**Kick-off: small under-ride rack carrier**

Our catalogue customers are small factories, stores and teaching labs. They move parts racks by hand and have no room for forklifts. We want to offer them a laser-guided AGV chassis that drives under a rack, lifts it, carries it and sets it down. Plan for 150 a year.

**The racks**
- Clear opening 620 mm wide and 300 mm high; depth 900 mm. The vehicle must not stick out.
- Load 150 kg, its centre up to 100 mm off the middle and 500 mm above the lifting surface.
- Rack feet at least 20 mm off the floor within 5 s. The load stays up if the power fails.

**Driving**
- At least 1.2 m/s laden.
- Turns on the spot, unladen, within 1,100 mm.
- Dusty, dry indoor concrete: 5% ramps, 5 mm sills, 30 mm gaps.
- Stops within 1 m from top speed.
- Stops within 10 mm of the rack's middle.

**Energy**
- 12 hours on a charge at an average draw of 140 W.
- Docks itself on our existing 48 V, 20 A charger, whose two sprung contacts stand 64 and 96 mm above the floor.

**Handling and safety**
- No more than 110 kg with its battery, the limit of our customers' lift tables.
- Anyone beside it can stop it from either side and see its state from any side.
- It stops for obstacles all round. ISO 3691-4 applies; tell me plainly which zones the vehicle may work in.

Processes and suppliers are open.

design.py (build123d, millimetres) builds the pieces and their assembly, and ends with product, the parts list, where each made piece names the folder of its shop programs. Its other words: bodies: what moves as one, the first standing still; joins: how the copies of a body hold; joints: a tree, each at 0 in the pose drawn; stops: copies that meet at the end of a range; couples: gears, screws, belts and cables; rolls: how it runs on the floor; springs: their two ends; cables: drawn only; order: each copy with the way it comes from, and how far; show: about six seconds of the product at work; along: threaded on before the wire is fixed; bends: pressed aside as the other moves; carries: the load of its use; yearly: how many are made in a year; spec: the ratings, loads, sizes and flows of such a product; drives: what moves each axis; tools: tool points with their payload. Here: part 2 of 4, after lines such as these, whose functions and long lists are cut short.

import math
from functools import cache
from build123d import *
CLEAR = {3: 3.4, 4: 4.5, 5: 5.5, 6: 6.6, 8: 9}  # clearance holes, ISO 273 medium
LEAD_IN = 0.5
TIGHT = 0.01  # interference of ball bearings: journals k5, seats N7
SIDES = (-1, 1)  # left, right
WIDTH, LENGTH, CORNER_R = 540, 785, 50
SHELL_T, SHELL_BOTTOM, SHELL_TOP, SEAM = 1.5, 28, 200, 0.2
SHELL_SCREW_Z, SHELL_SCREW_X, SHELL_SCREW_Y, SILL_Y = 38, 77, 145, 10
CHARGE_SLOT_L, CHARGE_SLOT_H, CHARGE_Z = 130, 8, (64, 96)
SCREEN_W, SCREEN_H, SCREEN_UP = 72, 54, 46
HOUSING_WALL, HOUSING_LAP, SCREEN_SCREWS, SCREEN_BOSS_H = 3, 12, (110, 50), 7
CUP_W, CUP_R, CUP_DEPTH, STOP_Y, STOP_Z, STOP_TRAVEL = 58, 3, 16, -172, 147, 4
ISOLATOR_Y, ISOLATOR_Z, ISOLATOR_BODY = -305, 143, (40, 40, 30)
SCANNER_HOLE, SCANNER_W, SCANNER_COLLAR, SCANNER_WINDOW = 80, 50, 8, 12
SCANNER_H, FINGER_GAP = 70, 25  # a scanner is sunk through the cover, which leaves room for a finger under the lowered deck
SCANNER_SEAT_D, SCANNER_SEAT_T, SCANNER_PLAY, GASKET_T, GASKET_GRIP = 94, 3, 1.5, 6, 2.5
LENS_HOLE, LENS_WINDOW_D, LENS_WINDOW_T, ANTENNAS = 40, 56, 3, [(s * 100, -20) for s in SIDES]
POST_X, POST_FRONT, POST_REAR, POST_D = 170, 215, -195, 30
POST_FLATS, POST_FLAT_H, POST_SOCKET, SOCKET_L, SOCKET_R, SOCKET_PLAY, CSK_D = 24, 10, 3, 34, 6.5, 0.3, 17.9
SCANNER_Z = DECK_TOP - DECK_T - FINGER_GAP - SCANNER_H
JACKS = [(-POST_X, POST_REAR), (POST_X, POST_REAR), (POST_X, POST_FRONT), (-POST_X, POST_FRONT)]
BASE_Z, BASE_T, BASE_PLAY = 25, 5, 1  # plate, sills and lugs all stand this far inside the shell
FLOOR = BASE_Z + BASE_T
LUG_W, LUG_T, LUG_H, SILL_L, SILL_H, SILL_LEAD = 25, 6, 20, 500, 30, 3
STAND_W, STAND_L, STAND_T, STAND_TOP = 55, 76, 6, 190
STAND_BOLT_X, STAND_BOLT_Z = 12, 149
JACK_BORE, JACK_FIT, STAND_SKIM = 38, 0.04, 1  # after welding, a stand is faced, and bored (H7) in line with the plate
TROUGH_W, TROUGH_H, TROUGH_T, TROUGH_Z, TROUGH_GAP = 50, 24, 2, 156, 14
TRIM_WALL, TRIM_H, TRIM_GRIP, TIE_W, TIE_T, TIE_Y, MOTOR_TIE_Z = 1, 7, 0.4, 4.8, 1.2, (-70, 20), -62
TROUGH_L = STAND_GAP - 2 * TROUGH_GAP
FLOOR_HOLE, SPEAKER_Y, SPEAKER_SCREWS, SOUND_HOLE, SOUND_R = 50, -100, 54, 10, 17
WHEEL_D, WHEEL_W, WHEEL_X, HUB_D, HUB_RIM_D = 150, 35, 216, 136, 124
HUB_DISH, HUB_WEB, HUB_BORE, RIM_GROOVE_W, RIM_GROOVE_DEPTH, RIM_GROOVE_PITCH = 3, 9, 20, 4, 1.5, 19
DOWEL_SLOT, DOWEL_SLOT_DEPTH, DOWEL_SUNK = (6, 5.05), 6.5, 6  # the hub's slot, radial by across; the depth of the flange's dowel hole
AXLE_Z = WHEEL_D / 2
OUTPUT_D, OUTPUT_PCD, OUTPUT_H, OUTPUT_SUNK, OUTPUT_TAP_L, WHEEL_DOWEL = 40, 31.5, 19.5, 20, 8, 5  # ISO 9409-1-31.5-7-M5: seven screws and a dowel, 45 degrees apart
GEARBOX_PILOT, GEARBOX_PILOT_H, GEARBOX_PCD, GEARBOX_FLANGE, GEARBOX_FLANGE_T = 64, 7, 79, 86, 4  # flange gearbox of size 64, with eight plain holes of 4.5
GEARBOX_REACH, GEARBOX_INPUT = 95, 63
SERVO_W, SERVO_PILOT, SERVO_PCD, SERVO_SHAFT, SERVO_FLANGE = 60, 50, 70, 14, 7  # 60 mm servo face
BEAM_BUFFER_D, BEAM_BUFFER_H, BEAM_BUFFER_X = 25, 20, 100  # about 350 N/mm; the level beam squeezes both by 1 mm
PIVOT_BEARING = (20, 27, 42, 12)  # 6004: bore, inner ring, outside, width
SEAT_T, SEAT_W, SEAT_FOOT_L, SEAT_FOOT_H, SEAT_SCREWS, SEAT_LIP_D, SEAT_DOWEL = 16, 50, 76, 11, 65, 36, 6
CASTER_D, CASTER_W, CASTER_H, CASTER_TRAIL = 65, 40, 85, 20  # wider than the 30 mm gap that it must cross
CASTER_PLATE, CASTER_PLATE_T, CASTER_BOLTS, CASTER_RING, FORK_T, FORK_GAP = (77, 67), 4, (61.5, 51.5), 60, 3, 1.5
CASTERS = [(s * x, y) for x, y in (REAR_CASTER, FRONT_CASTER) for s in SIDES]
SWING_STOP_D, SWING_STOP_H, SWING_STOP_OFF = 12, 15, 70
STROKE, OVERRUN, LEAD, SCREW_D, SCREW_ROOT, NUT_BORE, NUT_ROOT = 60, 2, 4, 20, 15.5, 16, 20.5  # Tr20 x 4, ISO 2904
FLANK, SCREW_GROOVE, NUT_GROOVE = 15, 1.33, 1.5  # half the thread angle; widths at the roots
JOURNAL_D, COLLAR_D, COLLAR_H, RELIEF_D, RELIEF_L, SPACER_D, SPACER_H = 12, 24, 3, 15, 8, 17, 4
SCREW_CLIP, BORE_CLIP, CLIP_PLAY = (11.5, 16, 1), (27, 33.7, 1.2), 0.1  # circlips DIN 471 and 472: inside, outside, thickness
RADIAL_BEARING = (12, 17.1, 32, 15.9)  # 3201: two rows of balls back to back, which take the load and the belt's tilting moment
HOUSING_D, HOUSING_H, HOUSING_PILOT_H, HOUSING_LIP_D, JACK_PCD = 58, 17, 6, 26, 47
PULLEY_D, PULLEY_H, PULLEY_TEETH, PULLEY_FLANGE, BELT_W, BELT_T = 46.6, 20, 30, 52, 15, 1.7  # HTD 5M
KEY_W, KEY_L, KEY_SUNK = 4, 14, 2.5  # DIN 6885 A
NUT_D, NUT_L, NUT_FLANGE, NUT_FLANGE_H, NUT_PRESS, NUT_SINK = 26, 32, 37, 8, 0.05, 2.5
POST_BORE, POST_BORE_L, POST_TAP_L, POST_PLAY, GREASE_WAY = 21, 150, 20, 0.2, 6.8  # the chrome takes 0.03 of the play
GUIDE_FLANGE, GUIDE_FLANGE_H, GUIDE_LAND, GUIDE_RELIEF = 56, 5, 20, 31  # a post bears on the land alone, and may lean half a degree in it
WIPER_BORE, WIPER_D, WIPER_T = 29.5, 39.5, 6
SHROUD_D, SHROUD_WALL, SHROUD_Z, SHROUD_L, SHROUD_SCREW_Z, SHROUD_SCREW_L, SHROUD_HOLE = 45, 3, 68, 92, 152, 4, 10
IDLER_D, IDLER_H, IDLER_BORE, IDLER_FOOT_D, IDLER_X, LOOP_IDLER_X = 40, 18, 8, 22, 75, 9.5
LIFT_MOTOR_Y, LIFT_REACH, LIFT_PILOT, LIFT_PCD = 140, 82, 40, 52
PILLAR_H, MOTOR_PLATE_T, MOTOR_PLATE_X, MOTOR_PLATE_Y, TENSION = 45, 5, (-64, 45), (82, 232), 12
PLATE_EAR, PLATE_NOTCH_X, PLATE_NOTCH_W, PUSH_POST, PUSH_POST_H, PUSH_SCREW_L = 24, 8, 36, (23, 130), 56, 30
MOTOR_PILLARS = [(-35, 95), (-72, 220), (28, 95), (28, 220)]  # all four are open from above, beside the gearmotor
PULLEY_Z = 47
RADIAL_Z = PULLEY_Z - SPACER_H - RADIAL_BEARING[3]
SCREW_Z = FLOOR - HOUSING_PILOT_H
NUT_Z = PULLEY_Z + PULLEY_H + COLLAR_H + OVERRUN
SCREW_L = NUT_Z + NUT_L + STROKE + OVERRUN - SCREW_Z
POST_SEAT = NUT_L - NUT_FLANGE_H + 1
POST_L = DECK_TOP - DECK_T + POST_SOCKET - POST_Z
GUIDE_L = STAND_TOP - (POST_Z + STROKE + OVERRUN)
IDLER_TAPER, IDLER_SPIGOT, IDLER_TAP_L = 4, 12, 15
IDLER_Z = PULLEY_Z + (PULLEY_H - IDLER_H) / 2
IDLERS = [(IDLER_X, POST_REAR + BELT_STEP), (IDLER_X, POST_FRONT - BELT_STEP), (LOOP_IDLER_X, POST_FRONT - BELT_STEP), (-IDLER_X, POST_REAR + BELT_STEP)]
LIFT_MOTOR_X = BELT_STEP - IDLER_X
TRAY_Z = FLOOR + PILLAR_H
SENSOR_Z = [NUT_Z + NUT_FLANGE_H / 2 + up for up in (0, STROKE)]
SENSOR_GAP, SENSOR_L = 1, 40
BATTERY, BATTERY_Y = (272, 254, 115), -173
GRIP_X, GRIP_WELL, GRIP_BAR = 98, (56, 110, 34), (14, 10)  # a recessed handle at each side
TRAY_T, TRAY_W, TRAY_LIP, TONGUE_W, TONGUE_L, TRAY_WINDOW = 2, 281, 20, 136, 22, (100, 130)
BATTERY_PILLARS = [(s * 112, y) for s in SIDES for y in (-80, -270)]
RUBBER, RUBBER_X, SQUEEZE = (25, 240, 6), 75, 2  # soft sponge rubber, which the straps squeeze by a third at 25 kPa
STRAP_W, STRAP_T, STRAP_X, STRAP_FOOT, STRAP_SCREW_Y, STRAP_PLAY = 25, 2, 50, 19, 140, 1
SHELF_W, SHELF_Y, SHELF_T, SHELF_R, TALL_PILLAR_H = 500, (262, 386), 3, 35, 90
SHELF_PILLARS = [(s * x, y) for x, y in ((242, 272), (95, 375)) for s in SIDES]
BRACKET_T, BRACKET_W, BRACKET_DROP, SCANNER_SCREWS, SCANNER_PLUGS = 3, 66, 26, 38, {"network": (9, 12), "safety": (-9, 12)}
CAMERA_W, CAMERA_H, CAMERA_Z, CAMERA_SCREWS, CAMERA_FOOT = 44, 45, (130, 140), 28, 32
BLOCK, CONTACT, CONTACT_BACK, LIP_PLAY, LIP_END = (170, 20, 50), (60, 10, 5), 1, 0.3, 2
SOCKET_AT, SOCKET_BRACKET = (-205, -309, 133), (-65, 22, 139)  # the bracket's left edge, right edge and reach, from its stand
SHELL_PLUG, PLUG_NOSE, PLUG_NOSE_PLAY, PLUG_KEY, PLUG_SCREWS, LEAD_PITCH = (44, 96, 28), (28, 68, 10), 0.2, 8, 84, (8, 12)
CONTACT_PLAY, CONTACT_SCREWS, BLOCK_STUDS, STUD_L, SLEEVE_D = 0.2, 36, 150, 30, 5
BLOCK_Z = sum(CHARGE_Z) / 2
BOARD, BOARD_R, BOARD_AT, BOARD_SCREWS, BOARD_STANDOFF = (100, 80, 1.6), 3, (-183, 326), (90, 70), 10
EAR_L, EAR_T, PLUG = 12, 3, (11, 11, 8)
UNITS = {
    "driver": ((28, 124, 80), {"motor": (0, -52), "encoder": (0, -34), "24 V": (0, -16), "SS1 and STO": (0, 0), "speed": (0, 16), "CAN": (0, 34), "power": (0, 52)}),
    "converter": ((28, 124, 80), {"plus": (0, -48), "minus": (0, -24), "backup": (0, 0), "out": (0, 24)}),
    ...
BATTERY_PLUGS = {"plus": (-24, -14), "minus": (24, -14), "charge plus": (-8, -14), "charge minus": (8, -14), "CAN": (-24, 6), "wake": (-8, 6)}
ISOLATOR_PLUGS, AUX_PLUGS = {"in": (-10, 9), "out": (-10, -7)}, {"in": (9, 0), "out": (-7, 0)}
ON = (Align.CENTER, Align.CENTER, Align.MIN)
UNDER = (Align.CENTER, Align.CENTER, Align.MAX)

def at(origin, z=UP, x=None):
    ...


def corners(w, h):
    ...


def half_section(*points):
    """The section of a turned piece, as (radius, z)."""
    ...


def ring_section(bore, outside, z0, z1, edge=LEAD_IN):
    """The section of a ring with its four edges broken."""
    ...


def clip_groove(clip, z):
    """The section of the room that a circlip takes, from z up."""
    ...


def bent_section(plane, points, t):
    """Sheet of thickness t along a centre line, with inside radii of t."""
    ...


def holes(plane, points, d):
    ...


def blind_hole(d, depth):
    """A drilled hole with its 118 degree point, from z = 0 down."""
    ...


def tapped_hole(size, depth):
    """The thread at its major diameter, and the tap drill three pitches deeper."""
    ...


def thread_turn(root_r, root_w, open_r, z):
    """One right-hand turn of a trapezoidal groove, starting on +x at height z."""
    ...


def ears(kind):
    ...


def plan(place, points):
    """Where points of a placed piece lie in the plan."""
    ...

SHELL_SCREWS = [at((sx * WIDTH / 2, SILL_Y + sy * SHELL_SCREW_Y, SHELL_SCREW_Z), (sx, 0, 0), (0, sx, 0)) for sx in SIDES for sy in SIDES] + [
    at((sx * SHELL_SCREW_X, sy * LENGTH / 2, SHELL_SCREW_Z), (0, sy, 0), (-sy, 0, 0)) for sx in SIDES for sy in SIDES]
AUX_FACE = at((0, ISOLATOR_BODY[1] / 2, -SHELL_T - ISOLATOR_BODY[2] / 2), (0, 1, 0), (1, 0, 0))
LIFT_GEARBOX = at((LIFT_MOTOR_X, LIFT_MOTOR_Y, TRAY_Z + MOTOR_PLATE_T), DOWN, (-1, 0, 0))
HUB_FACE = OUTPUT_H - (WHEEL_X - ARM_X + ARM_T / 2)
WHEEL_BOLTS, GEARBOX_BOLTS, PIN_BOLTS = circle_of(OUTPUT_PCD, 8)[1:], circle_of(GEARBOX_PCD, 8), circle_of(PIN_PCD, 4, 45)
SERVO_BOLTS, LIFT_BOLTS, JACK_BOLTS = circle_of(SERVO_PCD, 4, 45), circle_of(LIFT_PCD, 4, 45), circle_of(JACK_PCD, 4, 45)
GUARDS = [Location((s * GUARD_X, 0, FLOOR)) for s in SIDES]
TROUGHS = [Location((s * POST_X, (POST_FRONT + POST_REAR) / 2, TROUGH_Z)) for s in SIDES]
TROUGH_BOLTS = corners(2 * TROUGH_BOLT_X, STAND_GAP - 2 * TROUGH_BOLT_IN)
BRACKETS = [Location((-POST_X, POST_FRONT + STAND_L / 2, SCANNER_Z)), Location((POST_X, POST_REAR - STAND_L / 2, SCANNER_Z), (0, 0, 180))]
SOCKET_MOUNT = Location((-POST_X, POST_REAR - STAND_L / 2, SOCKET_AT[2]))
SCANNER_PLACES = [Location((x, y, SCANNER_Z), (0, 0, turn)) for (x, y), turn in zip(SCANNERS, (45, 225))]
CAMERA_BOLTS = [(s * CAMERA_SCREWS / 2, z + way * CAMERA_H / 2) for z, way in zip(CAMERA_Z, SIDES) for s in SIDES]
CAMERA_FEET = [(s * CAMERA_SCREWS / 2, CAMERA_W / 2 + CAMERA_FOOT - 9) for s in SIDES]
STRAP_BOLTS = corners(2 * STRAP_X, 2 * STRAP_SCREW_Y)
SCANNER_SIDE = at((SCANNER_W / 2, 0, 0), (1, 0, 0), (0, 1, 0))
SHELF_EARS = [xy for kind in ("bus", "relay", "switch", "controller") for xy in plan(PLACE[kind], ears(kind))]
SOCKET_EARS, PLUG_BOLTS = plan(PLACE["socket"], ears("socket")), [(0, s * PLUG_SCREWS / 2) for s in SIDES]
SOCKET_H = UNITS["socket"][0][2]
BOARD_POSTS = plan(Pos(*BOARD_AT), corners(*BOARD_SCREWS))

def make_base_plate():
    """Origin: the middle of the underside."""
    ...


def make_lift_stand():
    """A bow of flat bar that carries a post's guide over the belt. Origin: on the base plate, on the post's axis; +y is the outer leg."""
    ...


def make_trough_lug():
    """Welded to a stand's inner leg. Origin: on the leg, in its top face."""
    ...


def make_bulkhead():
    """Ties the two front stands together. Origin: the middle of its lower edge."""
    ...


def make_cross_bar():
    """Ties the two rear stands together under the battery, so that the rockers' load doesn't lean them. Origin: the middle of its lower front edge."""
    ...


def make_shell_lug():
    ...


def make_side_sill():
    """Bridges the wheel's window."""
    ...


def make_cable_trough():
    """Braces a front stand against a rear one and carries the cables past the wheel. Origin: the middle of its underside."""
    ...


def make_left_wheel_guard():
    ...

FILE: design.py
def make_pivot_seat():
    """Origin: on the bearing's axis, in the face where the bearing goes in; y up."""
    sole = FLOOR - AXLE_Z
    with BuildPart() as seat:
        with BuildSketch():
            Circle(SEAT_W / 2)
            Rectangle(SEAT_W, -sole, align=(Align.CENTER, Align.MAX))
            with Locations((0, sole)):
                Rectangle(SEAT_FOOT_L, SEAT_FOOT_H, align=(Align.CENTER, Align.MIN))
            fillet([v for v in vertices() if abs(v.Y - sole - SEAT_FOOT_H) < 1e-6 and abs(v.X) < SEAT_W / 2 + 1], 3)
        extrude(amount=SEAT_T)
        Cylinder((PIVOT_BEARING[2] - TIGHT) / 2, PIVOT_BEARING[3], align=ON, mode=Mode.SUBTRACT)
        Hole(SEAT_LIP_D / 2)
        chamfer([e for e in seat.edges().group_by(Axis.Z)[0] if e.is_closed], LEAD_IN)
        with Locations(at((0, sole, SEAT_T / 2), (0, -1, 0), (1, 0, 0))):
            add(blind_hole(SEAT_DOWEL, 9), mode=Mode.SUBTRACT)
            with GridLocations(SEAT_SCREWS, 0, 2, 1):
                Hole(CLEAR[5] / 2, SEAT_FOOT_H)
    return seat.part


def rim_grooves():
    """The section of the two grooves that key the tyre to the hub."""
    with BuildSketch(Plane.XZ) as grooves:
        with Locations(((HUB_D - RIM_GROOVE_DEPTH) / 2, WHEEL_W / 2)), GridLocations(0, RIM_GROOVE_PITCH, 1, 2):
            Rectangle(RIM_GROOVE_DEPTH, RIM_GROOVE_W)
    return grooves.sketch


def make_wheel_hub():
    """The rim is knurled between its grooves, for the tyre's torque. Origin: on the axle, in the inner rim's face."""
    r, rim, web = HUB_D / 2, HUB_RIM_D / 2, HUB_FACE + HUB_WEB
    with BuildPart() as hub:
        revolve(half_section((rim, 0), (r, 0), (r, WHEEL_W), (rim, WHEEL_W), (rim, web), (HUB_BORE / 2, web), (HUB_BORE / 2, HUB_FACE), (OUTPUT_D / 2, HUB_FACE),
                             (OUTPUT_D / 2, HUB_DISH + LEAD_IN), (OUTPUT_D / 2 + LEAD_IN, HUB_DISH), (rim, HUB_DISH)), Axis.Z)
        chamfer([e for e in hub.edges().filter_by(GeomType.CIRCLE) if abs(e.radius - rim) < 1e-6 and e.arc_center.Z in (0, WHEEL_W)], LEAD_IN)
        revolve(rim_grooves(), Axis.Z, mode=Mode.SUBTRACT)
        extrude(holes(Plane.XY, WHEEL_BOLTS, CLEAR[5]), WHEEL_W, mode=Mode.SUBTRACT)
        with BuildSketch(Plane.XY.offset(HUB_FACE)):  # the pilot alone centres the wheel; the dowel (h8, pushed into the flange) only clocks it, shut in by a blind radial slot
            with Locations((OUTPUT_PCD / 2, 0)):
                SlotOverall(*DOWEL_SLOT)
        extrude(amount=DOWEL_SLOT_DEPTH, mode=Mode.SUBTRACT)
    return hub.part


def make_tyre():
    """Polyurethane, moulded on the hub; it is crowned, which gives each half of the mould its draft."""
    r, shoulder = WHEEL_D / 2, WHEEL_D / 2 - 1
    with BuildPart() as tyre:
        with BuildSketch(Plane.XZ):
            Polygon((HUB_D / 2, 0), (shoulder, 0), (r, WHEEL_W / 2), (shoulder, WHEEL_W), (HUB_D / 2, WHEEL_W), align=None)
            fillet(vertices().group_by(Axis.X)[1], 2)
            fillet(vertices().group_by(Axis.X)[-1], 60)
        revolve(axis=Axis.Z)
        revolve(rim_grooves(), Axis.Z)
    return tyre.part


# ---------------------------------------------------------------- lift

def make_screw_housing():
    """Origin: on the base plate. The bearing goes in from above, onto the lip, and a circlip keeps it there."""
    r, p, c = HOUSING_D / 2, (JACK_BORE - JACK_FIT) / 2, LEAD_IN
    seat, lip = (RADIAL_BEARING[2] - TIGHT) / 2, RADIAL_Z - FLOOR
    with BuildPart() as housing:
        revolve(half_section((HOUSING_LIP_D / 2, -HOUSING_PILOT_H), (p - c, -HOUSING_PILOT_H), (p, c - HOUSING_PILOT_H), (p, 0), (r - c, 0), (r, c), (r, HOUSING_H - c), (r - c, HOUSING_H),
                             (seat + c, HOUSING_H), (seat, HOUSING_H - c), (seat, lip), (HOUSING_LIP_D / 2, lip)), Axis.Z)
        revolve(clip_groove(BORE_CLIP, lip + RADIAL_BEARING[3]), Axis.Z, mode=Mode.SUBTRACT)
        extrude(holes(Plane.XY, JACK_BOLTS, 5), HOUSING_H, mode=Mode.SUBTRACT)
    return housing.part


COLLAR_Z, CLIP_Z, KEY_Z = PULLEY_Z + PULLEY_H - SCREW_Z, RADIAL_Z - SCREW_Z, PULLEY_Z + PULLEY_H / 2 - SCREW_Z
CLIP_D, CLIP_W = SCREW_CLIP[0], SCREW_CLIP[2] + CLIP_PLAY
NUT_PHASE = (SCREW_Z + LEAD / 2 - NUT_Z) % LEAD  # the nut's groove lies half a lead from the screw's


def make_lift_screw():
    """Both ends of the thread are chamfered to below its root. Origin: its lower end."""
    j, r, c, neck = (JOURNAL_D + TIGHT) / 2, SCREW_D / 2, LEAD_IN, COLLAR_Z + COLLAR_H
    run_in = r - RELIEF_D / 2
    with BuildPart() as screw:
        revolve(half_section((0, 0), (j - c, 0), (j, c), (j, CLIP_Z - CLIP_W), (CLIP_D / 2, CLIP_Z - CLIP_W), (CLIP_D / 2, CLIP_Z), (j, CLIP_Z), (j, COLLAR_Z),
                             (COLLAR_D / 2, COLLAR_Z), (COLLAR_D / 2, neck), (RELIEF_D / 2, neck), (RELIEF_D / 2, neck + RELIEF_L), (r, neck + RELIEF_L + run_in),
                             (r, SCREW_L - run_in), (r - run_in, SCREW_L), (0, SCREW_L)), Axis.Z)
        turn = thread_turn(SCREW_ROOT / 2, SCREW_GROOVE, r + 0.3, 0)
        with Locations(*[(0, 0, z) for z in range(0, SCREW_L + LEAD, LEAD) if z > neck + LEAD / 2]):
            add(turn, mode=Mode.SUBTRACT)
        with BuildSketch(Plane.YZ.offset(j - KEY_SUNK)):
            with Locations((0, KEY_Z)):
                SlotOverall(KEY_L, KEY_W, rotation=90)
        extrude(amount=j, mode=Mode.SUBTRACT)
    return screw.part


def make_lift_nut():
    """Pressed into the post's foot. Origin: its lower face."""
    b, r, f, c = NUT_BORE / 2, (NUT_D + NUT_PRESS) / 2, NUT_FLANGE / 2, LEAD_IN
    with BuildPart() as nut:
        revolve(half_section((b, NUT_SINK), (b + NUT_SINK, 0), (f - c, 0), (f, c), (f, NUT_FLANGE_H - c), (f - c, NUT_FLANGE_H), (r, NUT_FLANGE_H), (r, NUT_L - 2 * c), (r - c, NUT_L),
                             (b + NUT_SINK, NUT_L), (b, NUT_L - NUT_SINK)), Axis.Z)
        turn = thread_turn(NUT_ROOT / 2, NUT_GROOVE, b - 0.3, NUT_PHASE)
        with Locations(*[(0, 0, z) for z in range(-2 * LEAD, NUT_L + LEAD, LEAD)]):
            add(turn, mode=Mode.SUBTRACT)
    return nut.part


def make_lift_post():
    """It sleeves the screw and holds its grease (lithium, NLGI 2), which is topped up through the deck screw's hole. Origin: its lower face."""
    r, seat, c = (POST_D - POST_PLAY) / 2, POST_SEAT, LEAD_IN
    with BuildPart() as post:
        revolve(half_section((NUT_D / 2 + c, 0), (r - c, 0), (r, c), (r, POST_L - c), (r - c, POST_L), (0, POST_L), (0, seat), (NUT_D / 2, seat), (NUT_D / 2, c)), Axis.Z)
        add(blind_hole(POST_BORE, POST_BORE_L), rotation=(180, 0, 0), mode=Mode.SUBTRACT)
        with Locations((0, 0, POST_L)):
            CounterBoreHole(GREASE_WAY / 2, 8 / 2, POST_TAP_L)
            with PolarLocations(POST_FLATS / 2, 2):
                Box(POST_D, POST_D, POST_FLAT_H, align=(Align.MIN, Align.CENTER, Align.MAX), mode=Mode.SUBTRACT)
    return post.part


def make_post_guide():
    """Its lower end is the lift's upper stop. Origin: under its flange."""
    b, free, r, f, c = POST_D / 2, GUIDE_RELIEF / 2, (JACK_BORE - JACK_FIT) / 2, GUIDE_FLANGE / 2, LEAD_IN
    land = GUIDE_FLANGE_H - GUIDE_LAND
    with BuildPart() as guide:
        revolve(half_section((free + c, -GUIDE_L), (r - c, -GUIDE_L), (r, c - GUIDE_L), (r, 0), (f, 0), (f, GUIDE_FLANGE_H - c), (f - c, GUIDE_FLANGE_H),
                             (b + c, GUIDE_FLANGE_H), (b, GUIDE_FLANGE_H - c), (b, land), (free, land - 2 * c), (free, c - GUIDE_L)), Axis.Z)
        extrude(holes(Plane.XY, JACK_BOLTS, CLEAR[4]), GUIDE_FLANGE_H, mode=Mode.SUBTRACT)
    return guide.part


def make_screw_shroud():
    """A tube that hangs on the post's guide, down to the pulley, and covers the thread that the rising nut lays bare. Origin: its lower end."""
    with BuildPart() as shroud:
        Cylinder(SHROUD_D / 2, SHROUD_L, align=ON)
        Hole(SHROUD_D / 2 - SHROUD_WALL)
        extrude(holes(Plane.YZ, [(0, SHROUD_SCREW_Z - SHROUD_Z)], 4), SHROUD_D, both=True, mode=Mode.SUBTRACT)
        extrude(holes(Plane.XZ, [(0, z - SHROUD_Z) for z in SENSOR_Z], SHROUD_HOLE), SHROUD_D, mode=Mode.SUBTRACT)
    return shroud.part


def make_post_wiper():
    """Oiled felt, squeezed between guide and cover: it shuts the cover's hole, and wipes and oils the post."""
    with BuildPart() as wiper:
        Cylinder(WIPER_D / 2, WIPER_T, align=ON)
        Hole(WIPER_BORE / 2)
    return wiper.part


def idler_post_outline():
    """From the spigot in the base plate up; it tapers to the width of the bearing's inner ring."""
    s, f, top = (IDLER_SPIGOT - 0.1) / 2, IDLER_FOOT_D / 2, IDLER_Z - FLOOR
    return [(s - LEAD_IN, -BASE_T), (s, LEAD_IN - BASE_T), (s, 0), (f, 0), (f, top - IDLER_TAPER), (f - IDLER_TAPER, top)]


def make_idler_post():
    """Welded to the base plate; the idler's screw is its axle. Origin: on the plate."""
    outline = idler_post_outline()
    with BuildPart() as post:
        revolve(half_section((0, -BASE_T), *outline, (0, outline[-1][1])), Axis.Z)
        thread = tapped_hole(IDLER_BORE, IDLER_TAP_L)
        with Locations((0, 0, outline[-1][1])):
            add(thread, mode=Mode.SUBTRACT)
    return post.part


def make_lift_motor_plate():
    """A screw in its notch pushes it along its slots, which tensions the belt. Origin: its underside, over the middle of the base plate."""
    (x0, x1), (y0, y1), motor = MOTOR_PLATE_X, MOTOR_PLATE_Y, Pos(LIFT_MOTOR_X, LIFT_MOTOR_Y)
    with BuildPart() as plate:
        with BuildSketch():
            with Locations((x0, y0)):
                Rectangle(x1 - x0, y1 - y0, align=Align.MIN)
            with Locations((x0, y1)):
                Rectangle(PLATE_EAR, PLATE_EAR, align=Align.MAX)
            with Locations((PLATE_NOTCH_X, PUSH_POST[1])):
                Rectangle(x1 - x0, PLATE_NOTCH_W, align=(Align.MIN, Align.CENTER), mode=Mode.SUBTRACT)
            fillet(vertices(), 5)
            with Locations(*MOTOR_PILLARS):
                SlotCenterToCenter(TENSION, CLEAR[5], mode=Mode.SUBTRACT)
        extrude(amount=MOTOR_PLATE_T)
        for points, d in ((plan(motor, [(0, 0)]), LIFT_PILOT + 0.3), (plan(motor, LIFT_BOLTS), CLEAR[5])):
            extrude(holes(Plane.XY, points, d), MOTOR_PLATE_T, mode=Mode.SUBTRACT)
    return plate.part


def make_push_post():
    """Flat bar, welded to the base plate and tapped for the screw that tensions the belt. Origin: the middle of its foot."""
    with BuildPart() as post:
        Box(LUG_T, LUG_W, PUSH_POST_H, align=ON)
        extrude(holes(Plane.YZ, [(0, PILLAR_H + MOTOR_PLATE_T / 2)], 5), LUG_T, both=True, mode=Mode.SUBTRACT)
    return post.part


# ---------------------------------------------------------------- carriers of the electrics

def make_battery_tray():
    """Origin: the middle of its underside."""
    t, side = TRAY_T, (TRAY_W - TRAY_T) / 2
    with BuildPart() as tray:
        extrude(bent_section(Plane.XZ, [(-side, TRAY_LIP), (-side, t / 2), (side, t / 2), (side, TRAY_LIP)], t), BATTERY[1] / 2, both=True)
        with BuildSketch():
            RectangleRounded(TONGUE_W, BATTERY[1] + 2 * TONGUE_L, 6)
        extrude(amount=t)
        with BuildSketch():
            RectangleRounded(*TRAY_WINDOW, 20)
        extrude(amount=t, mode=Mode.SUBTRACT)
        for points, d in ((plan(Pos(0, -BATTERY_Y), BATTERY_PILLARS), CLEAR[5]), (STRAP_BOLTS, 6.4)):
            extrude(holes(Plane.XY, points, d), t, mode=Mode.SUBTRACT)
    return tray.part


def make_battery_pad():
    with BuildPart() as pad:
        with BuildSketch():
            RectangleRounded(RUBBER[0], RUBBER[1], 5)
        extrude(amount=RUBBER[2])
    return pad.part


def make_battery_strap():
    """Origin: on the tray, under its middle."""
    t = STRAP_T
    leg, top = (BATTERY[1] + t) / 2 + STRAP_PLAY, RUBBER[2] - SQUEEZE + BATTERY[2] + t / 2
    half = [(leg + STRAP_FOOT, t / 2), (leg, t / 2), (leg, top)]
    with BuildPart() as strap:
        extrude(bent_section(Plane.YZ, half + [(-y, z) for y, z in reversed(half)], t), STRAP_W / 2, both=True)
        extrude(holes(Plane.XY, [(0, s * STRAP_SCREW_Y) for s in SIDES], CLEAR[5]), t, mode=Mode.SUBTRACT)
    return strap.part


def make_electronics_shelf():
    """Origin: its top face, over the middle of the base plate."""
    with BuildPart() as shelf:
        with BuildSketch():
            with Locations((0, SHELF_Y[0])):
                Rectangle(SHELF_W, SHELF_Y[1] - SHELF_Y[0], align=(Align.CENTER, Align.MIN))
            fillet(vertices().group_by(Axis.Y)[-1], SHELF_R)
            fillet(vertices().group_by(Axis.Y)[0], 5)
        extrude(amount=-SHELF_T)
        for points, d in ((SHELF_PILLARS, CLEAR[5]), (SHELF_EARS, 5.4), (BOARD_POSTS, 4.2)):
            extrude(holes(Plane.XY, points, d), -SHELF_T, mode=Mode.SUBTRACT)
    return shelf.part


def scanner_bracket(which):
    """Carries a scanner under its opening in the cover. Origin: on the stand's outer leg, at the height of its top face."""
    t = BRACKET_T
    x, y, _ = (BRACKETS[which].inverse() * SCANNER_PLACES[which]).position
    left, right = x - BRACKET_W / 2, max(x + BRACKET_W / 2, STAND_BOLT_X + 10)
    with BuildPart() as bracket:
        extrude(bent_section(Plane.YZ.offset(left), [(t / 2, -BRACKET_DROP), (t / 2, -t / 2), (y + BRACKET_W / 2, -t / 2)], t), right - left, dir=(1, 0, 0))
        fillet(bracket.edges().filter_by(Axis.Z).group_by(Axis.Y)[-1], BRACKET_W / 2 - 5)
        extrude(holes(Plane.XY, plan(Location((x, y), 45), corners(SCANNER_SCREWS, SCANNER_SCREWS)), CLEAR[3]), -t, mode=Mode.SUBTRACT)
        extrude(holes(Plane.XZ, [(s * STAND_BOLT_X, STAND_BOLT_Z - SCANNER_Z) for s in SIDES], CLEAR[5]), -t, mode=Mode.SUBTRACT)
    return bracket.part


def scanner_collar(t, play):
    """A disc with a window for a scanner's body. Origin: the middle of its top face."""
    with BuildPart() as collar:
        with BuildSketch():
            Circle(SCANNER_SEAT_D / 2)
            RectangleRounded(SCANNER_W + 2 * play, SCANNER_W + 2 * play, 3 + play, mode=Mode.SUBTRACT)
        extrude(amount=-t)
    return collar.part


def make_scanner_seat():
    """The yellow disc that closes the cover's opening round a scanner; it is bonded under the cover."""
    return scanner_collar(SCANNER_SEAT_T, SCANNER_PLAY)


def make_scanner_gasket():
    """Closed-cell foam under the seat; it hugs the scanner and keeps spills off the board below."""
    return scanner_collar(GASKET_T, -GASKET_GRIP)


def make_lens_window():
    """Bonded on the cover, over the upward camera."""
    with BuildPart() as window:
        Cylinder(LENS_WINDOW_D / 2, LENS_WINDOW_T, align=ON)
    return window.part


def make_front_scanner_bracket():
    return scanner_bracket(0)


def make_rear_scanner_bracket():
    return scanner_bracket(1)


def make_socket_bracket():
    """Holds the shell's connector up in the rear left corner, where a hand reaches it once the cover is off. Origin: on the stand's outer leg, at the height of its top face."""
    t, (left, right, reach), bolts = BRACKET_T, SOCKET_BRACKET, STAND_BOLT_Z - SOCKET_AT[2]
    with BuildPart() as bracket:
        extrude(bent_section(Plane.YZ.offset(left), [(-t / 2, bolts + 9), (-t / 2, -t / 2), (-reach, -t / 2)], t), right - left, dir=(1, 0, 0))
        fillet(bracket.edges().filter_by(Axis.Z).group_by(Axis.Y)[0], 10)
        fillet(bracket.edges().filter_by(Axis.Y).group_by(Axis.Z)[-1], 5)
        extrude(holes(Plane.XY, plan(SOCKET_MOUNT.inverse(), SOCKET_EARS), 5.4), -t, mode=Mode.SUBTRACT)
        extrude(holes(Plane.XZ, [(s * STAND_BOLT_X, bolts) for s in SIDES], CLEAR[5]), t, mode=Mode.SUBTRACT)
    return bracket.part


def make_camera_bracket():
    """Origin: on the base plate, on the cameras' axis."""
    t = BRACKET_T
    wall = (CAMERA_W + t) / 2
    with BuildPart() as bracket:
        extrude(bent_section(Plane.YZ, [(CAMERA_W / 2 + CAMERA_FOOT, t / 2), (wall, t / 2), (wall, CAMERA_Z[1] + CAMERA_H - FLOOR)], t), CAMERA_W / 2, both=True)
        extrude(holes(Plane.XY, CAMERA_FEET, CLEAR[5]), t, mode=Mode.SUBTRACT)
        extrude(holes(Plane.XZ, [(x, z - FLOOR) for x, z in CAMERA_BOLTS], CLEAR[4]), -CAMERA_W, mode=Mode.SUBTRACT)
    return bracket.part

def make_charge_block():
    """Backs the rear wall, and lines its two slots with lips that stand beyond the contacts; brass sleeves keep it out of the terminals' clamp.
    Origin: between the slots, in the wall's outer face; z points outward."""
    rows, lips = [(0, z - BLOCK_Z) for z in CHARGE_Z], (CHARGE_SLOT_L - 2 * LIP_PLAY, CHARGE_SLOT_H - 2 * LIP_PLAY)
    with BuildPart() as block:
        with Locations((0, 0, -SHELL_T)):
            Box(BLOCK[0], BLOCK[2], BLOCK[1] - SHELL_T, align=UNDER)
        with Locations(*rows):
            Box(*lips, SHELL_T, align=UNDER)
        with BuildSketch():
            with Locations(*rows):
                SlotOverall(lips[0] - 2 * LIP_END, CONTACT[2] + CONTACT_PLAY)
        extrude(amount=-CONTACT_BACK - CONTACT[1], mode=Mode.SUBTRACT)
        with Locations(*rows), GridLocations(CONTACT_SCREWS, 0, 2, 1):
            Hole((SLEEVE_D + 0.1) / 2)
        with GridLocations(BLOCK_STUDS, 0, 2, 1):
            Hole(CLEAR[6] / 2)
    return block.part


def make_charge_contact():
    """Origin: the middle of its back; it faces -y."""
    with BuildPart() as contact:
        Box(*CONTACT, align=(Align.CENTER, Align.MAX, Align.CENTER))
        thread = tapped_hole(3, 6)
        with Locations(at((0, 0, 0), (0, 1, 0), (1, 0, 0))), GridLocations(CONTACT_SCREWS, 0, 2, 1):
            add(thread, mode=Mode.SUBTRACT)
    return contact.part


def make_io_board():
    with BuildPart() as board:
        with BuildSketch():
            RectangleRounded(BOARD[0], BOARD[1], BOARD_R)
            with Locations(*corners(*BOARD_SCREWS)):
                Circle(3.2 / 2, mode=Mode.SUBTRACT)
        extrude(amount=BOARD[2])
    return board.part


# ---------------------------------------------------------------- bought parts, to their catalogue sizes

HEADS = {"ISO4762": {3: (5.5, 3, 2.5), 4: (7, 4, 3), 5: (8.5, 5, 4), 6: (10, 6, 5), 8: (13, 8, 6)},
         "ISO7380": {3: (5.7, 1.65, 2), 4: (7.6, 2.2, 2.5), 5: (9.5, 2.75, 3), 6: (10.5, 3.3, 4), 8: (14, 4.4, 5)},
         "ISO10642": {8: (CSK_D, 4.96, 5)}}  # head across, high, key


@cache
def make_screw(name):
    standard, size = name.split(" M")
    d, length = map(int, size.split("x"))
    across, high, key = HEADS[standard][d]
    r, h = d / 2, across / 2
    head = {"ISO4762": [(r, 0), (h, 0), (h, 0.9 * high), (h - 0.1 * high, high), (0, high)], "ISO7380": [(r, 0), (h, 0), (h, high), (0, high)], "ISO10642": [(r, r - h), (h, 0), (0, 0)]}[standard]
    with BuildPart() as screw:
        revolve(half_section((0, -length), (0.8 * r, -length), (r, 0.2 * r - length), *head), Axis.Z)
        if standard == "ISO7380":
            with BuildSketch(Plane.XZ):
                with BuildLine():
                    Polyline((0.42 * h, high), (h, high), (h, 0.15 * high))
                    RadiusArc((h, 0.15 * high), (0.42 * h, high), -1.3 * h)
                make_face()
            revolve(axis=Axis.Z, mode=Mode.SUBTRACT)
        with BuildSketch(Plane.XY.offset(head[-1][1])):
            RegularPolygon(key / 2, 6, major_radius=False)
        extrude(amount=-0.55 * high, mode=Mode.SUBTRACT)
    return screw.part


def make_ring(bore, outside, height, edge=0.2):
    with BuildPart() as ring:
        revolve(ring_section(bore, outside, 0, height, edge), Axis.Z)
    return ring.part


def make_inner_ring(bearing):
    """Balls, cage and seals are drawn as one with the outer ring"""
    return make_ring(bearing[0], bearing[1], bearing[3])


def make_outer_ring(bearing):
    return make_ring(bearing[1] + 0.1, bearing[2], bearing[3])


def make_nut(d, flats, height):
    with BuildPart() as nut:
        with BuildSketch():
            RegularPolygon(flats / 2, 6, major_radius=False)
            Circle(d / 2, mode=Mode.SUBTRACT)
        extrude(amount=height)
    return nut.part


def make_lock_nut(d, flats, height, collar):
    with BuildPart() as nut:
        add(make_nut(d, flats, height))
        revolve(half_section((d / 2, height), (flats / 2 - 0.2, height), (flats / 2 - 0.7, height + collar), (d / 2, height + collar)), Axis.Z)
    return nut.part


def make_set_screw(d, length):
    """Origin: the middle of its top face."""
    with BuildPart() as screw:
        Cylinder(d / 2, length, align=UNDER)
        chamfer(screw.edges().sort_by(Axis.Z)[0], LEAD_IN)
        with BuildSketch():
            RegularPolygon(d / 4, 6, major_radius=False)
        extrude(amount=-0.4 * d, mode=Mode.SUBTRACT)
    return screw.part


def make_clinch_nut(d, shank, outside, height=2):
    with BuildPart() as nut:
        revolve(half_section((d / 2, -0.9), (shank / 2, -0.9), (shank / 2, 0), (outside / 2, 0), (outside / 2, height), (d / 2, height)), Axis.Z)
    return nut.part


def make_insert():
    with BuildPart() as insert:
        Cylinder(4 / 2, 4, align=UNDER)
        Hole(3 / 2)
    return insert.part


def make_dowel(d, length):
    with BuildPart() as dowel:
        Cylinder(d / 2, length, align=ON)
        chamfer(dowel.edges().filter_by(GeomType.CIRCLE), LEAD_IN)
    return dowel.part


def make_pillar(height):
    with BuildPart() as pillar:
        with BuildSketch():
            RegularPolygon(10 / 2, 6, major_radius=False)
        extrude(amount=height)
        Cylinder(5 / 2, 6, align=UNDER)
        with Locations((0, 0, height)):
            Hole(5 / 2, 14)
    return pillar.part


def make_swing_stop():
    with BuildPart() as stop:
        with BuildSketch():
            RegularPolygon(SWING_STOP_D / 2, 6, major_radius=False, rotation=30)
        extrude(amount=SWING_STOP_H)
        Cylinder(5 / 2, 6, align=UNDER)
    return stop.part


def make_beam_buffer():
    with BuildPart() as buffer:
        Cylinder(BEAM_BUFFER_D / 2, BEAM_BUFFER_H, align=ON)
        fillet(buffer.edges().sort_by(Axis.Z)[-1], 2)
        Cylinder(6 / 2, 6, align=UNDER)
    return buffer.part


def make_push_screw():
    with BuildPart() as screw:
        with BuildSketch():
            RegularPolygon(8 / 2, 6, major_radius=False)
        extrude(amount=3.5)
        Cylinder(5 / 2, PUSH_SCREW_L, align=UNDER)
        chamfer(screw.edges().sort_by(Axis.Z)[0], 0.6)
    return screw.part


def make_weld_stud():
    with BuildPart() as stud:
        Cylinder(5 / 2, STUD_L, align=ON)
        Cylinder(6.5 / 2, 1, align=ON)
    return stud.part


def make_key(w, length):
    """Lies along z, from x = 0 outward."""
    with BuildPart() as key:
        with BuildSketch(Plane.YZ):
            SlotOverall(length, w, rotation=90)
        extrude(amount=w)
    return key.part


def make_circlip(inside, outside, t):
    with BuildPart() as clip:
        with BuildSketch():
            Circle(outside / 2)
            Circle(inside / 2, mode=Mode.SUBTRACT)
            Rectangle(outside, inside / 5, align=(Align.MIN, Align.CENTER), mode=Mode.SUBTRACT)
        extrude(amount=t)
    return clip.part


def make_pulley(bore, key_w, key_top, flanges):
    with BuildPart() as pulley:
        with BuildSketch(Plane.XY.offset(1)):
            Circle(PULLEY_D / 2)
            with PolarLocations(PULLEY_D / 2 - 0.6, PULLEY_TEETH):
                Circle(1.55, mode=Mode.SUBTRACT)
        extrude(amount=PULLEY_H - 2)
        with Locations(*[(0, 0, z) for z in flanges]):
            Cylinder(PULLEY_FLANGE / 2, 1, align=ON)
        Cylinder(COLLAR_D / 2, PULLEY_H, align=ON)
        Hole(bore / 2)
        chamfer([e for e in pulley.edges().filter_by(GeomType.CIRCLE) if abs(e.radius - bore / 2) < 1e-6], LEAD_IN)
        Box(key_top + 0.3, key_w, PULLEY_H, align=(Align.MIN, Align.CENTER, Align.MIN), mode=Mode.SUBTRACT)
    return pulley.part


def belt_outline(out):
    """The loop at a distance out from the belt's toothed face; its back runs on the idlers."""
    toothed, smooth = PULLEY_D / 2 + out, out - BELT_T - IDLER_D / 2
    wheels = [(JACKS[0], toothed), (JACKS[1], toothed), (IDLERS[0], smooth), (IDLERS[1], smooth), (JACKS[2], toothed), (JACKS[3], toothed),
              (IDLERS[2], smooth), ((LIFT_MOTOR_X, LIFT_MOTOR_Y), toothed), (IDLERS[3], smooth)]
    spans = []
    for (a, ra), (b, rb) in zip(wheels, wheels[1:] + wheels[:1]):
        way = Vector(b) - Vector(a)
        normal = way.normalized().rotate(Axis.Z, -math.degrees(math.acos((ra - rb) / way.length)))
        spans.append((Vector(a) + normal * ra, Vector(b) + normal * rb))
    with BuildSketch() as loop:
        with BuildLine():
            for (start, end), (following, _) in zip(spans, spans[1:] + spans[:1]):
                Line(start, end)
                TangentArc(end, following, tangent=end - start)
        make_face()
    return loop.sketch


def make_belt():
    """Its back and cords; the teeth are left out"""
    with BuildPart() as belt:
        extrude(belt_outline(BELT_T), BELT_W / 2, both=True)
        extrude(belt_outline(0), BELT_W / 2, both=True, mode=Mode.SUBTRACT)
    return belt.part


SERVO_CHAMFER = 14
MOTOR_PLUGS = {"power": 48, "encoder": 14}  # from the motor's rear end


def make_motor(length):
    """Servo motor with brake and encoder. Origin: its face; the shaft points to +z, the plugs stand on +y."""
    with BuildPart() as motor:
        with BuildSketch():
            Rectangle(SERVO_W, SERVO_W)
            chamfer(vertices(), SERVO_CHAMFER)
        extrude(amount=-length)
        chamfer(motor.edges().group_by(Axis.Z)[0], 2)
        with BuildSketch():
            RectangleRounded(SERVO_W, SERVO_W, 4)
            with Locations(*SERVO_BOLTS):
                Circle(CLEAR[5] / 2, mode=Mode.SUBTRACT)
        extrude(amount=-SERVO_FLANGE)
        extrude(holes(Plane.XY.offset(-SERVO_FLANGE), SERVO_BOLTS, 11), -length, mode=Mode.SUBTRACT)
        Cylinder(SERVO_PILOT / 2, 3, align=ON)
        with Locations(*[(0, SERVO_W / 2, z - length) for z in MOTOR_PLUGS.values()]):
            Box(20, 12, 20, align=(Align.CENTER, Align.MIN, Align.CENTER))
        Hole(SERVO_SHAFT / 2 + 0.05, length - 24)
        with Locations((0, 0, -14)):
            Cylinder(15, 42, align=UNDER, mode=Mode.SUBTRACT)
    return motor.part


def make_rotor(length):
    with BuildPart() as rotor:
        with Locations((0, 0, 30)):
            Cylinder(SERVO_SHAFT / 2, length + 5.9, align=UNDER)
        with Locations((0, 0, -14.1)):
            Cylinder(14.5, 41.8, align=UNDER)
        key = make_key(5, KEY_L)
        with Locations((SERVO_SHAFT / 2 - 3, 0, 20)):
            add(key)
    return rotor.part


def gearbox_case(reach):
    """Planetary stage, bevel stage and motor adapter. Origin: the mounting face; the output is +z, the motor lies on +y."""
    face = Plane((0, GEARBOX_INPUT, -reach), x_dir=(1, 0, 0), z_dir=(0, 1, 0))
    with BuildPart() as case:
        Cylinder(SERVO_W / 2, reach + SERVO_W / 2, align=UNDER)
        with BuildSketch(face):
            RectangleRounded(SERVO_W, SERVO_W, 4)
        extrude(amount=-GEARBOX_INPUT)
        for points, d, depth in (([(0, 0)], SERVO_PILOT, 4), ([(0, 0)], 24.1, GEARBOX_INPUT), (SERVO_BOLTS, 5, 12)):
            extrude(holes(face, points, d), -depth, mode=Mode.SUBTRACT)
        extrude(holes(face.offset(-19.95), [(0, 0)], 32.1), -10.1, mode=Mode.SUBTRACT)
        Hole(20.1 / 2, reach + 15)
    return case.part


def make_wheel_gearbox():
    with BuildPart() as gearbox:
        add(gearbox_case(GEARBOX_REACH))
        Cylinder(GEARBOX_FLANGE / 2, GEARBOX_FLANGE_T, align=UNDER)
        Cylinder(GEARBOX_PILOT / 2, GEARBOX_PILOT_H, align=ON)
        chamfer(gearbox.edges().group_by(Axis.Z)[-1], LEAD_IN)
        extrude(holes(Plane.XY, GEARBOX_BOLTS, CLEAR[4]), -GEARBOX_FLANGE_T, mode=Mode.SUBTRACT)
        Cylinder(OUTPUT_D / 2 + 0.05, 2 * OUTPUT_SUNK + 0.1, mode=Mode.SUBTRACT)
    return gearbox.part


def make_wheel_flange():
    with BuildPart() as flange:
        Cylinder(OUTPUT_D / 2, OUTPUT_H + OUTPUT_SUNK, align=ON)
        chamfer(flange.edges().group_by(Axis.Z)[-1], LEAD_IN)
        Cylinder(20 / 2, GEARBOX_REACH - 5.1, align=UNDER)
        for points, d, depth in ((WHEEL_BOLTS, 5, OUTPUT_TAP_L), ([(OUTPUT_PCD / 2, 0)], WHEEL_DOWEL, DOWEL_SUNK)):
            extrude(holes(Plane.XY.offset(OUTPUT_H + OUTPUT_SUNK), points, d), -depth, mode=Mode.SUBTRACT)
    return flange.part


def make_lift_gearbox():
    with BuildPart() as gearbox:
        add(gearbox_case(LIFT_REACH))
        revolve(ring_section(20.1, LIFT_PILOT, -1, 3), Axis.Z)
        extrude(holes(Plane.XY, LIFT_BOLTS, 5), -10, mode=Mode.SUBTRACT)
    return gearbox.part


LIFT_SHOULDER = TRAY_Z + MOTOR_PLATE_T - PULLEY_Z - PULLEY_H


def make_lift_shaft():
    with BuildPart() as shaft:
        revolve(half_section((0, -LIFT_REACH - 14.9), (10, -LIFT_REACH - 14.9), (10, LIFT_SHOULDER), (SERVO_SHAFT / 2, LIFT_SHOULDER),
                             (SERVO_SHAFT / 2, LIFT_SHOULDER + PULLEY_H - 0.5), (0, LIFT_SHOULDER + PULLEY_H - 0.5)), Axis.Z)
        with Locations((0, 0, LIFT_SHOULDER + PULLEY_H)):
            Hole(6 / 2, 14)
        key = make_key(5, KEY_L)
        with Locations((SERVO_SHAFT / 2 - 3, 0, LIFT_SHOULDER + PULLEY_H / 2)):
            add(key)
    return shaft.part


def make_gearbox_input():
    """Keyed hub with its bearing and the bevel pinion. Origin: the motor's face."""
    with BuildPart() as pinion:
        revolve(half_section((SERVO_SHAFT / 2, 5), (12, 5), (12, 20), (16, 20), (16, 30), (12, 30), (12, GEARBOX_INPUT - 15), (7, GEARBOX_INPUT - 10.2),
                             (0, GEARBOX_INPUT - 10.2), (0, 32), (SERVO_SHAFT / 2, 32)), Axis.Z)
        Box(SERVO_SHAFT / 2 + 2.3, 5, 32, align=(Align.MIN, Align.CENTER, Align.MIN), mode=Mode.SUBTRACT)
    return pinion.part


def make_caster_plate():
    """Origin of the caster's parts: the middle of the top plate."""
    with BuildPart() as plate:
        with BuildSketch():
            RectangleRounded(*CASTER_PLATE, 6)
            with Locations(*corners(*CASTER_BOLTS)):
                Circle(CLEAR[6] / 2, mode=Mode.SUBTRACT)
        extrude(amount=-CASTER_PLATE_T)
        Cylinder(8, 14.1, align=UNDER)
        with Locations((0, 0, -14.1)):
            Cylinder(12, 3, align=UNDER)
    return plate.part


CASTER_AXLE = (0, -CASTER_TRAIL, CASTER_D / 2 - CASTER_H)


def make_caster_fork():
    axle, inner = CASTER_AXLE[1:], CASTER_W / 2 + FORK_GAP
    with BuildPart() as fork:
        revolve(ring_section(16.1, CASTER_RING, -14, -CASTER_PLATE_T - 0.05, 1), Axis.Z)
        with BuildSketch(*[Plane.YZ.offset(x) for x in (-inner - FORK_T, inner)]):
            Polygon((-15, -13), (axle[0] - 10, axle[1]), (axle[0] + 9, axle[1] - 4), (15, -13), align=None)
            with Locations(axle):
                Circle(10)
        extrude(amount=FORK_T)
        extrude(holes(Plane.YZ, [axle], 10), inner, both=True)
        for s in SIDES:
            extrude(holes(Plane.YZ.offset(s * inner), [axle], 15), s * (0.1 - FORK_GAP))
    return fork.part


def make_caster_wheel():
    with BuildPart() as wheel:
        revolve(ring_section(10.1, CASTER_D, -CASTER_W / 2, CASTER_W / 2, 2), Axis.Z)
    return wheel.part


def make_unit(kind):
    """A cased electrical unit with two screw ears and its plugs. Origin: the middle of its sole."""
    (w, l, h), plugs = UNITS[kind]
    with BuildPart() as unit:
        Box(w, l, h, align=ON)
        fillet(unit.edges().filter_by(Axis.Z), 2)
        with BuildSketch():
            RectangleRounded(min(w, 40), l + 2 * EAR_L, 3)
            with Locations(*ears(kind)):
                Circle(CLEAR[4] / 2, mode=Mode.SUBTRACT)
        extrude(amount=EAR_T)
        for x, y in plugs.values():
            with Locations((x, y, h)):
                Box(*PLUG, align=ON)
    return unit.part


def plug_nose(play):
    """One cut corner keys the shell's plug to its socket."""
    with BuildSketch() as nose:
        Rectangle(PLUG_NOSE[0] + 2 * play, PLUG_NOSE[1] + 2 * play)
        chamfer(nose.vertices().group_by(Axis.X)[0].sort_by(Axis.Y)[0], PLUG_KEY)
    return nose.sketch


def make_shell_socket():
    """Origin: the middle of its sole; its leads leave on +x."""
    with BuildPart() as socket:
        add(make_unit("socket"))
        extrude(Pos(0, 0, SOCKET_H) * plug_nose(PLUG_NOSE_PLAY), -PLUG_NOSE[2] - 1, mode=Mode.SUBTRACT)
        chamfer(socket.faces().sort_by(Axis.Z)[-1].inner_wires()[0].edges(), 2 * LEAD_IN)
        extrude(holes(Plane.XY.offset(SOCKET_H), PLUG_BOLTS, 4), -PLUG_NOSE[2], mode=Mode.SUBTRACT)
    return socket.part


def make_shell_plug():
    """Two captive screws draw it home. Origin: on the socket's top face; its leads leave on -x."""
    with BuildPart() as hood:
        Box(*SHELL_PLUG, align=ON)
        fillet(hood.edges().filter_by(Axis.Z), 5)
        extrude(plug_nose(0), -PLUG_NOSE[2])
        extrude(holes(Plane.XY, PLUG_BOLTS, CLEAR[4]), SHELL_PLUG[2], mode=Mode.SUBTRACT)
    return hood.part


BATTERY_FACE = at((0, -BATTERY[1] / 2, BATTERY[2] / 2), (0, -1, 0), (1, 0, 0))


def make_battery():
    with BuildPart() as battery:
        Box(*BATTERY, align=ON)
        fillet(battery.edges(), 4)
        with Locations(*[(s * GRIP_X, 0, BATTERY[2]) for s in SIDES]):
            Box(*GRIP_WELL, align=UNDER, mode=Mode.SUBTRACT)
            Box(GRIP_BAR[0], GRIP_WELL[1], GRIP_BAR[1], align=UNDER)
        with Locations(BATTERY_FACE), Locations(*BATTERY_PLUGS.values()):
            Box(*PLUG, align=ON)
    return battery.part


def make_scanner():
    """Origin of the scanner's parts: the middle of its foot."""
    with BuildPart() as scanner:
        with BuildSketch():
            RectangleRounded(SCANNER_W, SCANNER_W, 3)
        extrude(amount=SCANNER_H - SCANNER_WINDOW - SCANNER_COLLAR)
        extrude(holes(Plane.XY, corners(SCANNER_SCREWS, SCANNER_SCREWS), 3), 8, mode=Mode.SUBTRACT)
        with Locations(SCANNER_SIDE), Locations(*SCANNER_PLUGS.values()):
            Box(*PLUG, align=ON)
    return scanner.part


def make_scanner_head():
    top, sill = SCANNER_H, SCANNER_H - SCANNER_WINDOW
    with BuildPart() as head:
        with BuildSketch(Plane.XY.offset(sill)):
            RectangleRounded(SCANNER_W, SCANNER_W, 3)
        extrude(amount=-SCANNER_COLLAR)
        revolve(half_section((0, sill), (23, sill), (24, top - 3), (24, top - 1), (23, top), (0, top)), Axis.Z)
    return head.part


def make_camera():
    with BuildPart() as camera:
        Box(CAMERA_W, CAMERA_W, CAMERA_H, align=ON)
        chamfer(camera.edges().filter_by(Axis.Z), 2)
        revolve(half_section((0, CAMERA_H), (14, CAMERA_H), (14, CAMERA_H + 12), (11, CAMERA_H + 12), (11, CAMERA_H + 10), (0, CAMERA_H + 10)), Axis.Z)
        extrude(holes(Plane.XZ.offset(-CAMERA_W / 2), [(s * CAMERA_SCREWS / 2, CAMERA_H / 2) for s in SIDES], 4), 8, mode=Mode.SUBTRACT)
        with Locations(at((CAMERA_W / 2, 0, CAMERA_H / 2), (1, 0, 0), (0, 1, 0))):
            Box(*PLUG, align=ON)
    return camera.part


SCREEN_PLUG = (30, -18, -22)


def make_touchscreen():
    """Origin: the middle of its front, behind the housing's wall."""
    with BuildPart() as screen:
        Box(96, 68, 22, align=UNDER)
        with BuildSketch(Plane.XY.offset(-SCREEN_BOSS_H)):
            RectangleRounded(SCREEN_SCREWS[0] + 10, SCREEN_SCREWS[1] + 10, 3)
            with Locations(*corners(*SCREEN_SCREWS)):
                Circle(CLEAR[3] / 2, mode=Mode.SUBTRACT)
        extrude(amount=-2)
        with Locations(SCREEN_PLUG):
            Box(*PLUG, align=UNDER)
    return screen.part


def make_touch_glass():
    with BuildPart() as glass:
        Box(SCREEN_W - 1.5, SCREEN_H - 1.5, 1, align=ON)
    return glass.part


def make_panel_part(bezel, high, bore, deep, length):
    """A 22 mm panel device. Origin: under its bezel."""
    with BuildPart() as part:
        revolve(half_section((0, -length), (10, -length), (10, -14), (11, -14), (11, 0), (bezel / 2, 0), (bezel / 2, high - 1), (bezel / 2 - 1, high),
                             (bore / 2, high), (bore / 2, high - deep), (0, high - deep)), Axis.Z)
    return part.part


LEGEND_T = 0.8


def make_stop_head():
    with BuildPart() as head:
        revolve(half_section((0, -4), (7, -4), (7, 3 + STOP_TRAVEL), (17, 3 + STOP_TRAVEL), (16, 20), (9, 20), (9, 19.5), (7, 19.5), (7, 20), (0, 20)), Axis.Z)
        fillet([e for e in head.edges().filter_by(GeomType.CIRCLE) if abs(e.radius - 16) < 1e-6], 3)
    return head.part


def make_release_barrel():
    """The lock's barrel, with its key taken out. Origin: in its face."""
    with BuildPart() as barrel:
        Cylinder(16 / 2, 20, align=UNDER)
        chamfer(barrel.edges().filter_by(GeomType.CIRCLE), LEAD_IN)
        Box(2, 8, 18, align=UNDER, mode=Mode.SUBTRACT)
    return barrel.part


def make_main_switch():
    """Its neck passes the cup's floor from behind. Origin: the middle of that floor, z outward."""
    with BuildPart() as switch:
        with Locations((0, 0, -SHELL_T)):
            Box(*ISOLATOR_BODY, align=UNDER)
            Cylinder(22 / 2, SHELL_T + 6, align=ON)
        revolve(half_section((0, -10), (7.05, -10), (7.05, -7), (5.05, -7), (5.05, 6), (0, 6)), Axis.Z, mode=Mode.SUBTRACT)
        with Locations(*[(x, y, -SHELL_T - ISOLATOR_BODY[2]) for x, y in ISOLATOR_PLUGS.values()]):
            Box(*PLUG, align=UNDER)
        with Locations(AUX_FACE), Locations(*AUX_PLUGS.values()):
            Box(*PLUG, align=ON)
    return switch.part


def make_switch_knob():
    """A wing with an eye for a padlock."""
    with BuildPart() as knob:
        revolve(half_section((0, -9.95), (7, -9.95), (7, -7.05), (5, -7.05), (5, 6.05), (10, 6.05), (10, 8), (0, 8)), Axis.Z)
        with Locations((0, 0, 8)):
            Box(6, 19, CUP_DEPTH - 8, align=ON)
        extrude(holes(Plane.YZ, [(5, 12)], 4.5), 3, both=True, mode=Mode.SUBTRACT)
    return knob.part


def make_antenna():
    with BuildPart() as antenna:
        Cylinder(20, 10, align=ON)
        fillet(antenna.edges().group_by(Axis.Z)[-1], 4)
        Cylinder(10 / 2, 12, align=UNDER)
    return antenna.part


def make_sensor():
    """Origin: its sensing face."""
    with BuildPart() as sensor:
        Cylinder(8 / 2, SENSOR_L, align=ON)
    return sensor.part


def make_edge_trim():
    """Its jaws are closer than the sheet is thick. Origin: the middle of the edge that it covers."""
    with BuildPart() as trim:
        with BuildSketch(Plane.XZ):
            with Locations((0, TRIM_WALL)):
                RectangleRounded(TROUGH_T + 2 * TRIM_WALL, TRIM_H, TRIM_WALL / 2, align=(Align.CENTER, Align.MAX))
            Rectangle(TROUGH_T - TRIM_GRIP, TRIM_H, align=(Align.CENTER, Align.MAX), mode=Mode.SUBTRACT)
        extrude(amount=TROUGH_L / 2 - 2 * TROUGH_T, both=True)
    return trim.part


def make_tie(*half):
    """A cable tie round an outline, of which half is given; it draws the leads tighter than they lie here"""
    with BuildPart() as tie:
        with BuildSketch():
            inside = Polygon(*half, *[(-x, y) for x, y in reversed(half)], align=None)
            offset(amount=TIE_T)
            add(inside, mode=Mode.SUBTRACT)
        extrude(amount=TIE_W / 2, both=True)
        with Locations((0, half[-1][1])):
            Box(8, 5, TIE_W + 2, align=(Align.CENTER, Align.MIN, Align.CENTER))
    return tie.part


def make_trough_tie():
    return make_tie((TROUGH_W / 2, 0), *[(TROUGH_W / 2 + TRIM_WALL, TROUGH_H + TRIM_WALL - down) for down in (TRIM_H, 0)])


def make_motor_tie():
    side, flat = SERVO_W / 2, SERVO_W / 2 - SERVO_CHAMFER
    return make_tie((flat, -side), (side, -flat), (side, flat), (side - 3, side + 9))


def make_speaker():
    with BuildPart() as speaker:
        with BuildSketch():
            RectangleRounded(66, 66, 8)
            with Locations(*corners(SPEAKER_SCREWS, SPEAKER_SCREWS)):
                Circle(CLEAR[4] / 2, mode=Mode.SUBTRACT)
        extrude(amount=4)
        revolve(half_section((0, 4), (30, 4), (18, 16), (18, 26), (0, 26)), Axis.Z)
        Cone(26, 8, 9, align=ON, mode=Mode.SUBTRACT)
    return speaker.part


# Screws in the running gear, the lift and the deck go in with medium thread locker.
SCREWS = {"Deck screw": "ISO10642 M8x25", "Cover screw": "ISO7380 M6x10", "Shell screw": "ISO7380 M5x8", "Housing screw": "ISO7380 M5x16", "Guide screw": "ISO4762 M4x10",
          "Idler screw": "ISO4762 M8x30", "Seat screw": "ISO4762 M5x16", "Pin screw": "ISO4762 M5x16", "Gearbox screw": "ISO7380 M4x20", "Motor screw": "ISO4762 M5x16",
          "Wheel screw": "ISO4762 M5x16", "Caster screw": "ISO7380 M6x12", "Lift gearbox screw": "ISO4762 M5x12", "Pulley screw": "ISO7380 M6x12", "Tension screw": "ISO4762 M5x16",
          "Tray screw": "ISO7380 M5x10", "Shelf screw": "ISO7380 M5x10", "Strap screw": "ISO4762 M5x8", "Trough screw": "ISO7380 M5x8", "Bracket screw": "ISO4762 M5x8",
          "Foot screw": "ISO4762 M5x8", "Guard screw": "ISO4762 M5x8", "Scanner screw": "ISO4762 M3x8", "Camera screw": "ISO4762 M4x8", "Speaker screw": "ISO4762 M4x8",
          "Ear screw": "ISO4762 M4x8", "Unit screw": "ISO4762 M4x8", "Board screw": "ISO7380 M3x6", "Screen screw": "ISO7380 M3x6", "Rocker screw": "ISO7380 M5x16",
          "Contact screw": "ISO4762 M3x16", "Spring screw": "ISO7380 M8x25", "Plug screw": "ISO4762 M4x35"}


def copies(piece, places):
    return [place * piece for place in places]


def on(points, z=0, place=Location(), turn=Location()):
    """Places for points of a pattern at height z."""
    return [place * Pos(x, y, z) * turn for x, y in points]


def screws(name, places):
    return copies(make_screw(SCREWS[name]), places)


if __name__ == "__main__":
    jacks, casters = on(JACKS), on(CASTERS, CASTER_H)
    motor_pulley = LIFT_GEARBOX * Pos(0, 0, LIFT_SHOULDER)
    tray = Location((0, BATTERY_Y, TRAY_Z))
    contacts = [Pos(0, CONTACT_BACK + CONTACT[1] - LENGTH / 2, z) for z in CHARGE_Z]
    studs = [at((s * BLOCK_STUDS / 2, SHELL_T - LENGTH / 2, BLOCK_Z), (0, 1, 0), (1, 0, 0)) for s in SIDES]
    stands = [Location((x, y, FLOOR), (0, 0, 180 * (y < 0))) for x, y in JACKS]
    walls = [Location((s * (WIDTH / 2 - SHELL_T), 0, 0), (0, 0, -90 * s)) for s in SIDES]
    push = at((0, PUSH_POST[1], TRAY_Z + MOTOR_PLATE_T / 2), (1, 0, 0), (0, 1, 0))
    forward, backward = at((0, 0, 0), (0, 1, 0), (1, 0, 0)), at((0, 0, 0), (0, -1, 0), (1, 0, 0))
    stand_bolts = [(s * STAND_BOLT_X, 0) for s in SIDES]
    assembly = Compound(children=[
        Location((0, 0, BASE_Z)) * make_base_plate(),  # Base plate-1
        *copies(make_lift_stand(), stands),  # Lift stand
        *copies(make_trough_lug(), [p * Pos(0, -STAND_L / 2, TROUGH_Z - FLOOR) for p in stands]),  # Trough lug
        Location((0, POST_FRONT + STAND_L / 2, FLOOR)) * make_bulkhead(),  # Bulkhead-1
        Location((0, POST_REAR - STAND_L / 2, FLOOR)) * make_cross_bar(),  # Cross bar-1
        *copies(make_shell_lug(), [p * Pos(0, 0, -SHELL_T - BASE_PLAY) for p in SHELL_SCREWS[4:]]),  # Shell lug
        *copies(make_side_sill(), [at((s * (WIDTH / 2 - SHELL_T - BASE_PLAY), SILL_Y, SHELL_SCREW_Z), (s, 0, 0), (0, s, 0)) for s in SIDES]),  # Side sill
        *copies(make_cable_trough(), TROUGHS),  # Cable trough
        *screws("Trough screw", [q for p in TROUGHS for q in on(TROUGH_BOLTS, TROUGH_T, p)]),  # Trough screw
        *copies(make_edge_trim(), [p * Pos(s * (TROUGH_W - TROUGH_T) / 2, 0, TROUGH_H) for p in TROUGHS for s in SIDES]),  # Edge trim
        *copies(make_trough_tie(), [p * Pos(0, y) * backward for p in TROUGHS for y in TIE_Y]),  # Trough tie
        GUARDS[0] * make_left_wheel_guard(),  # Left wheel guard-1
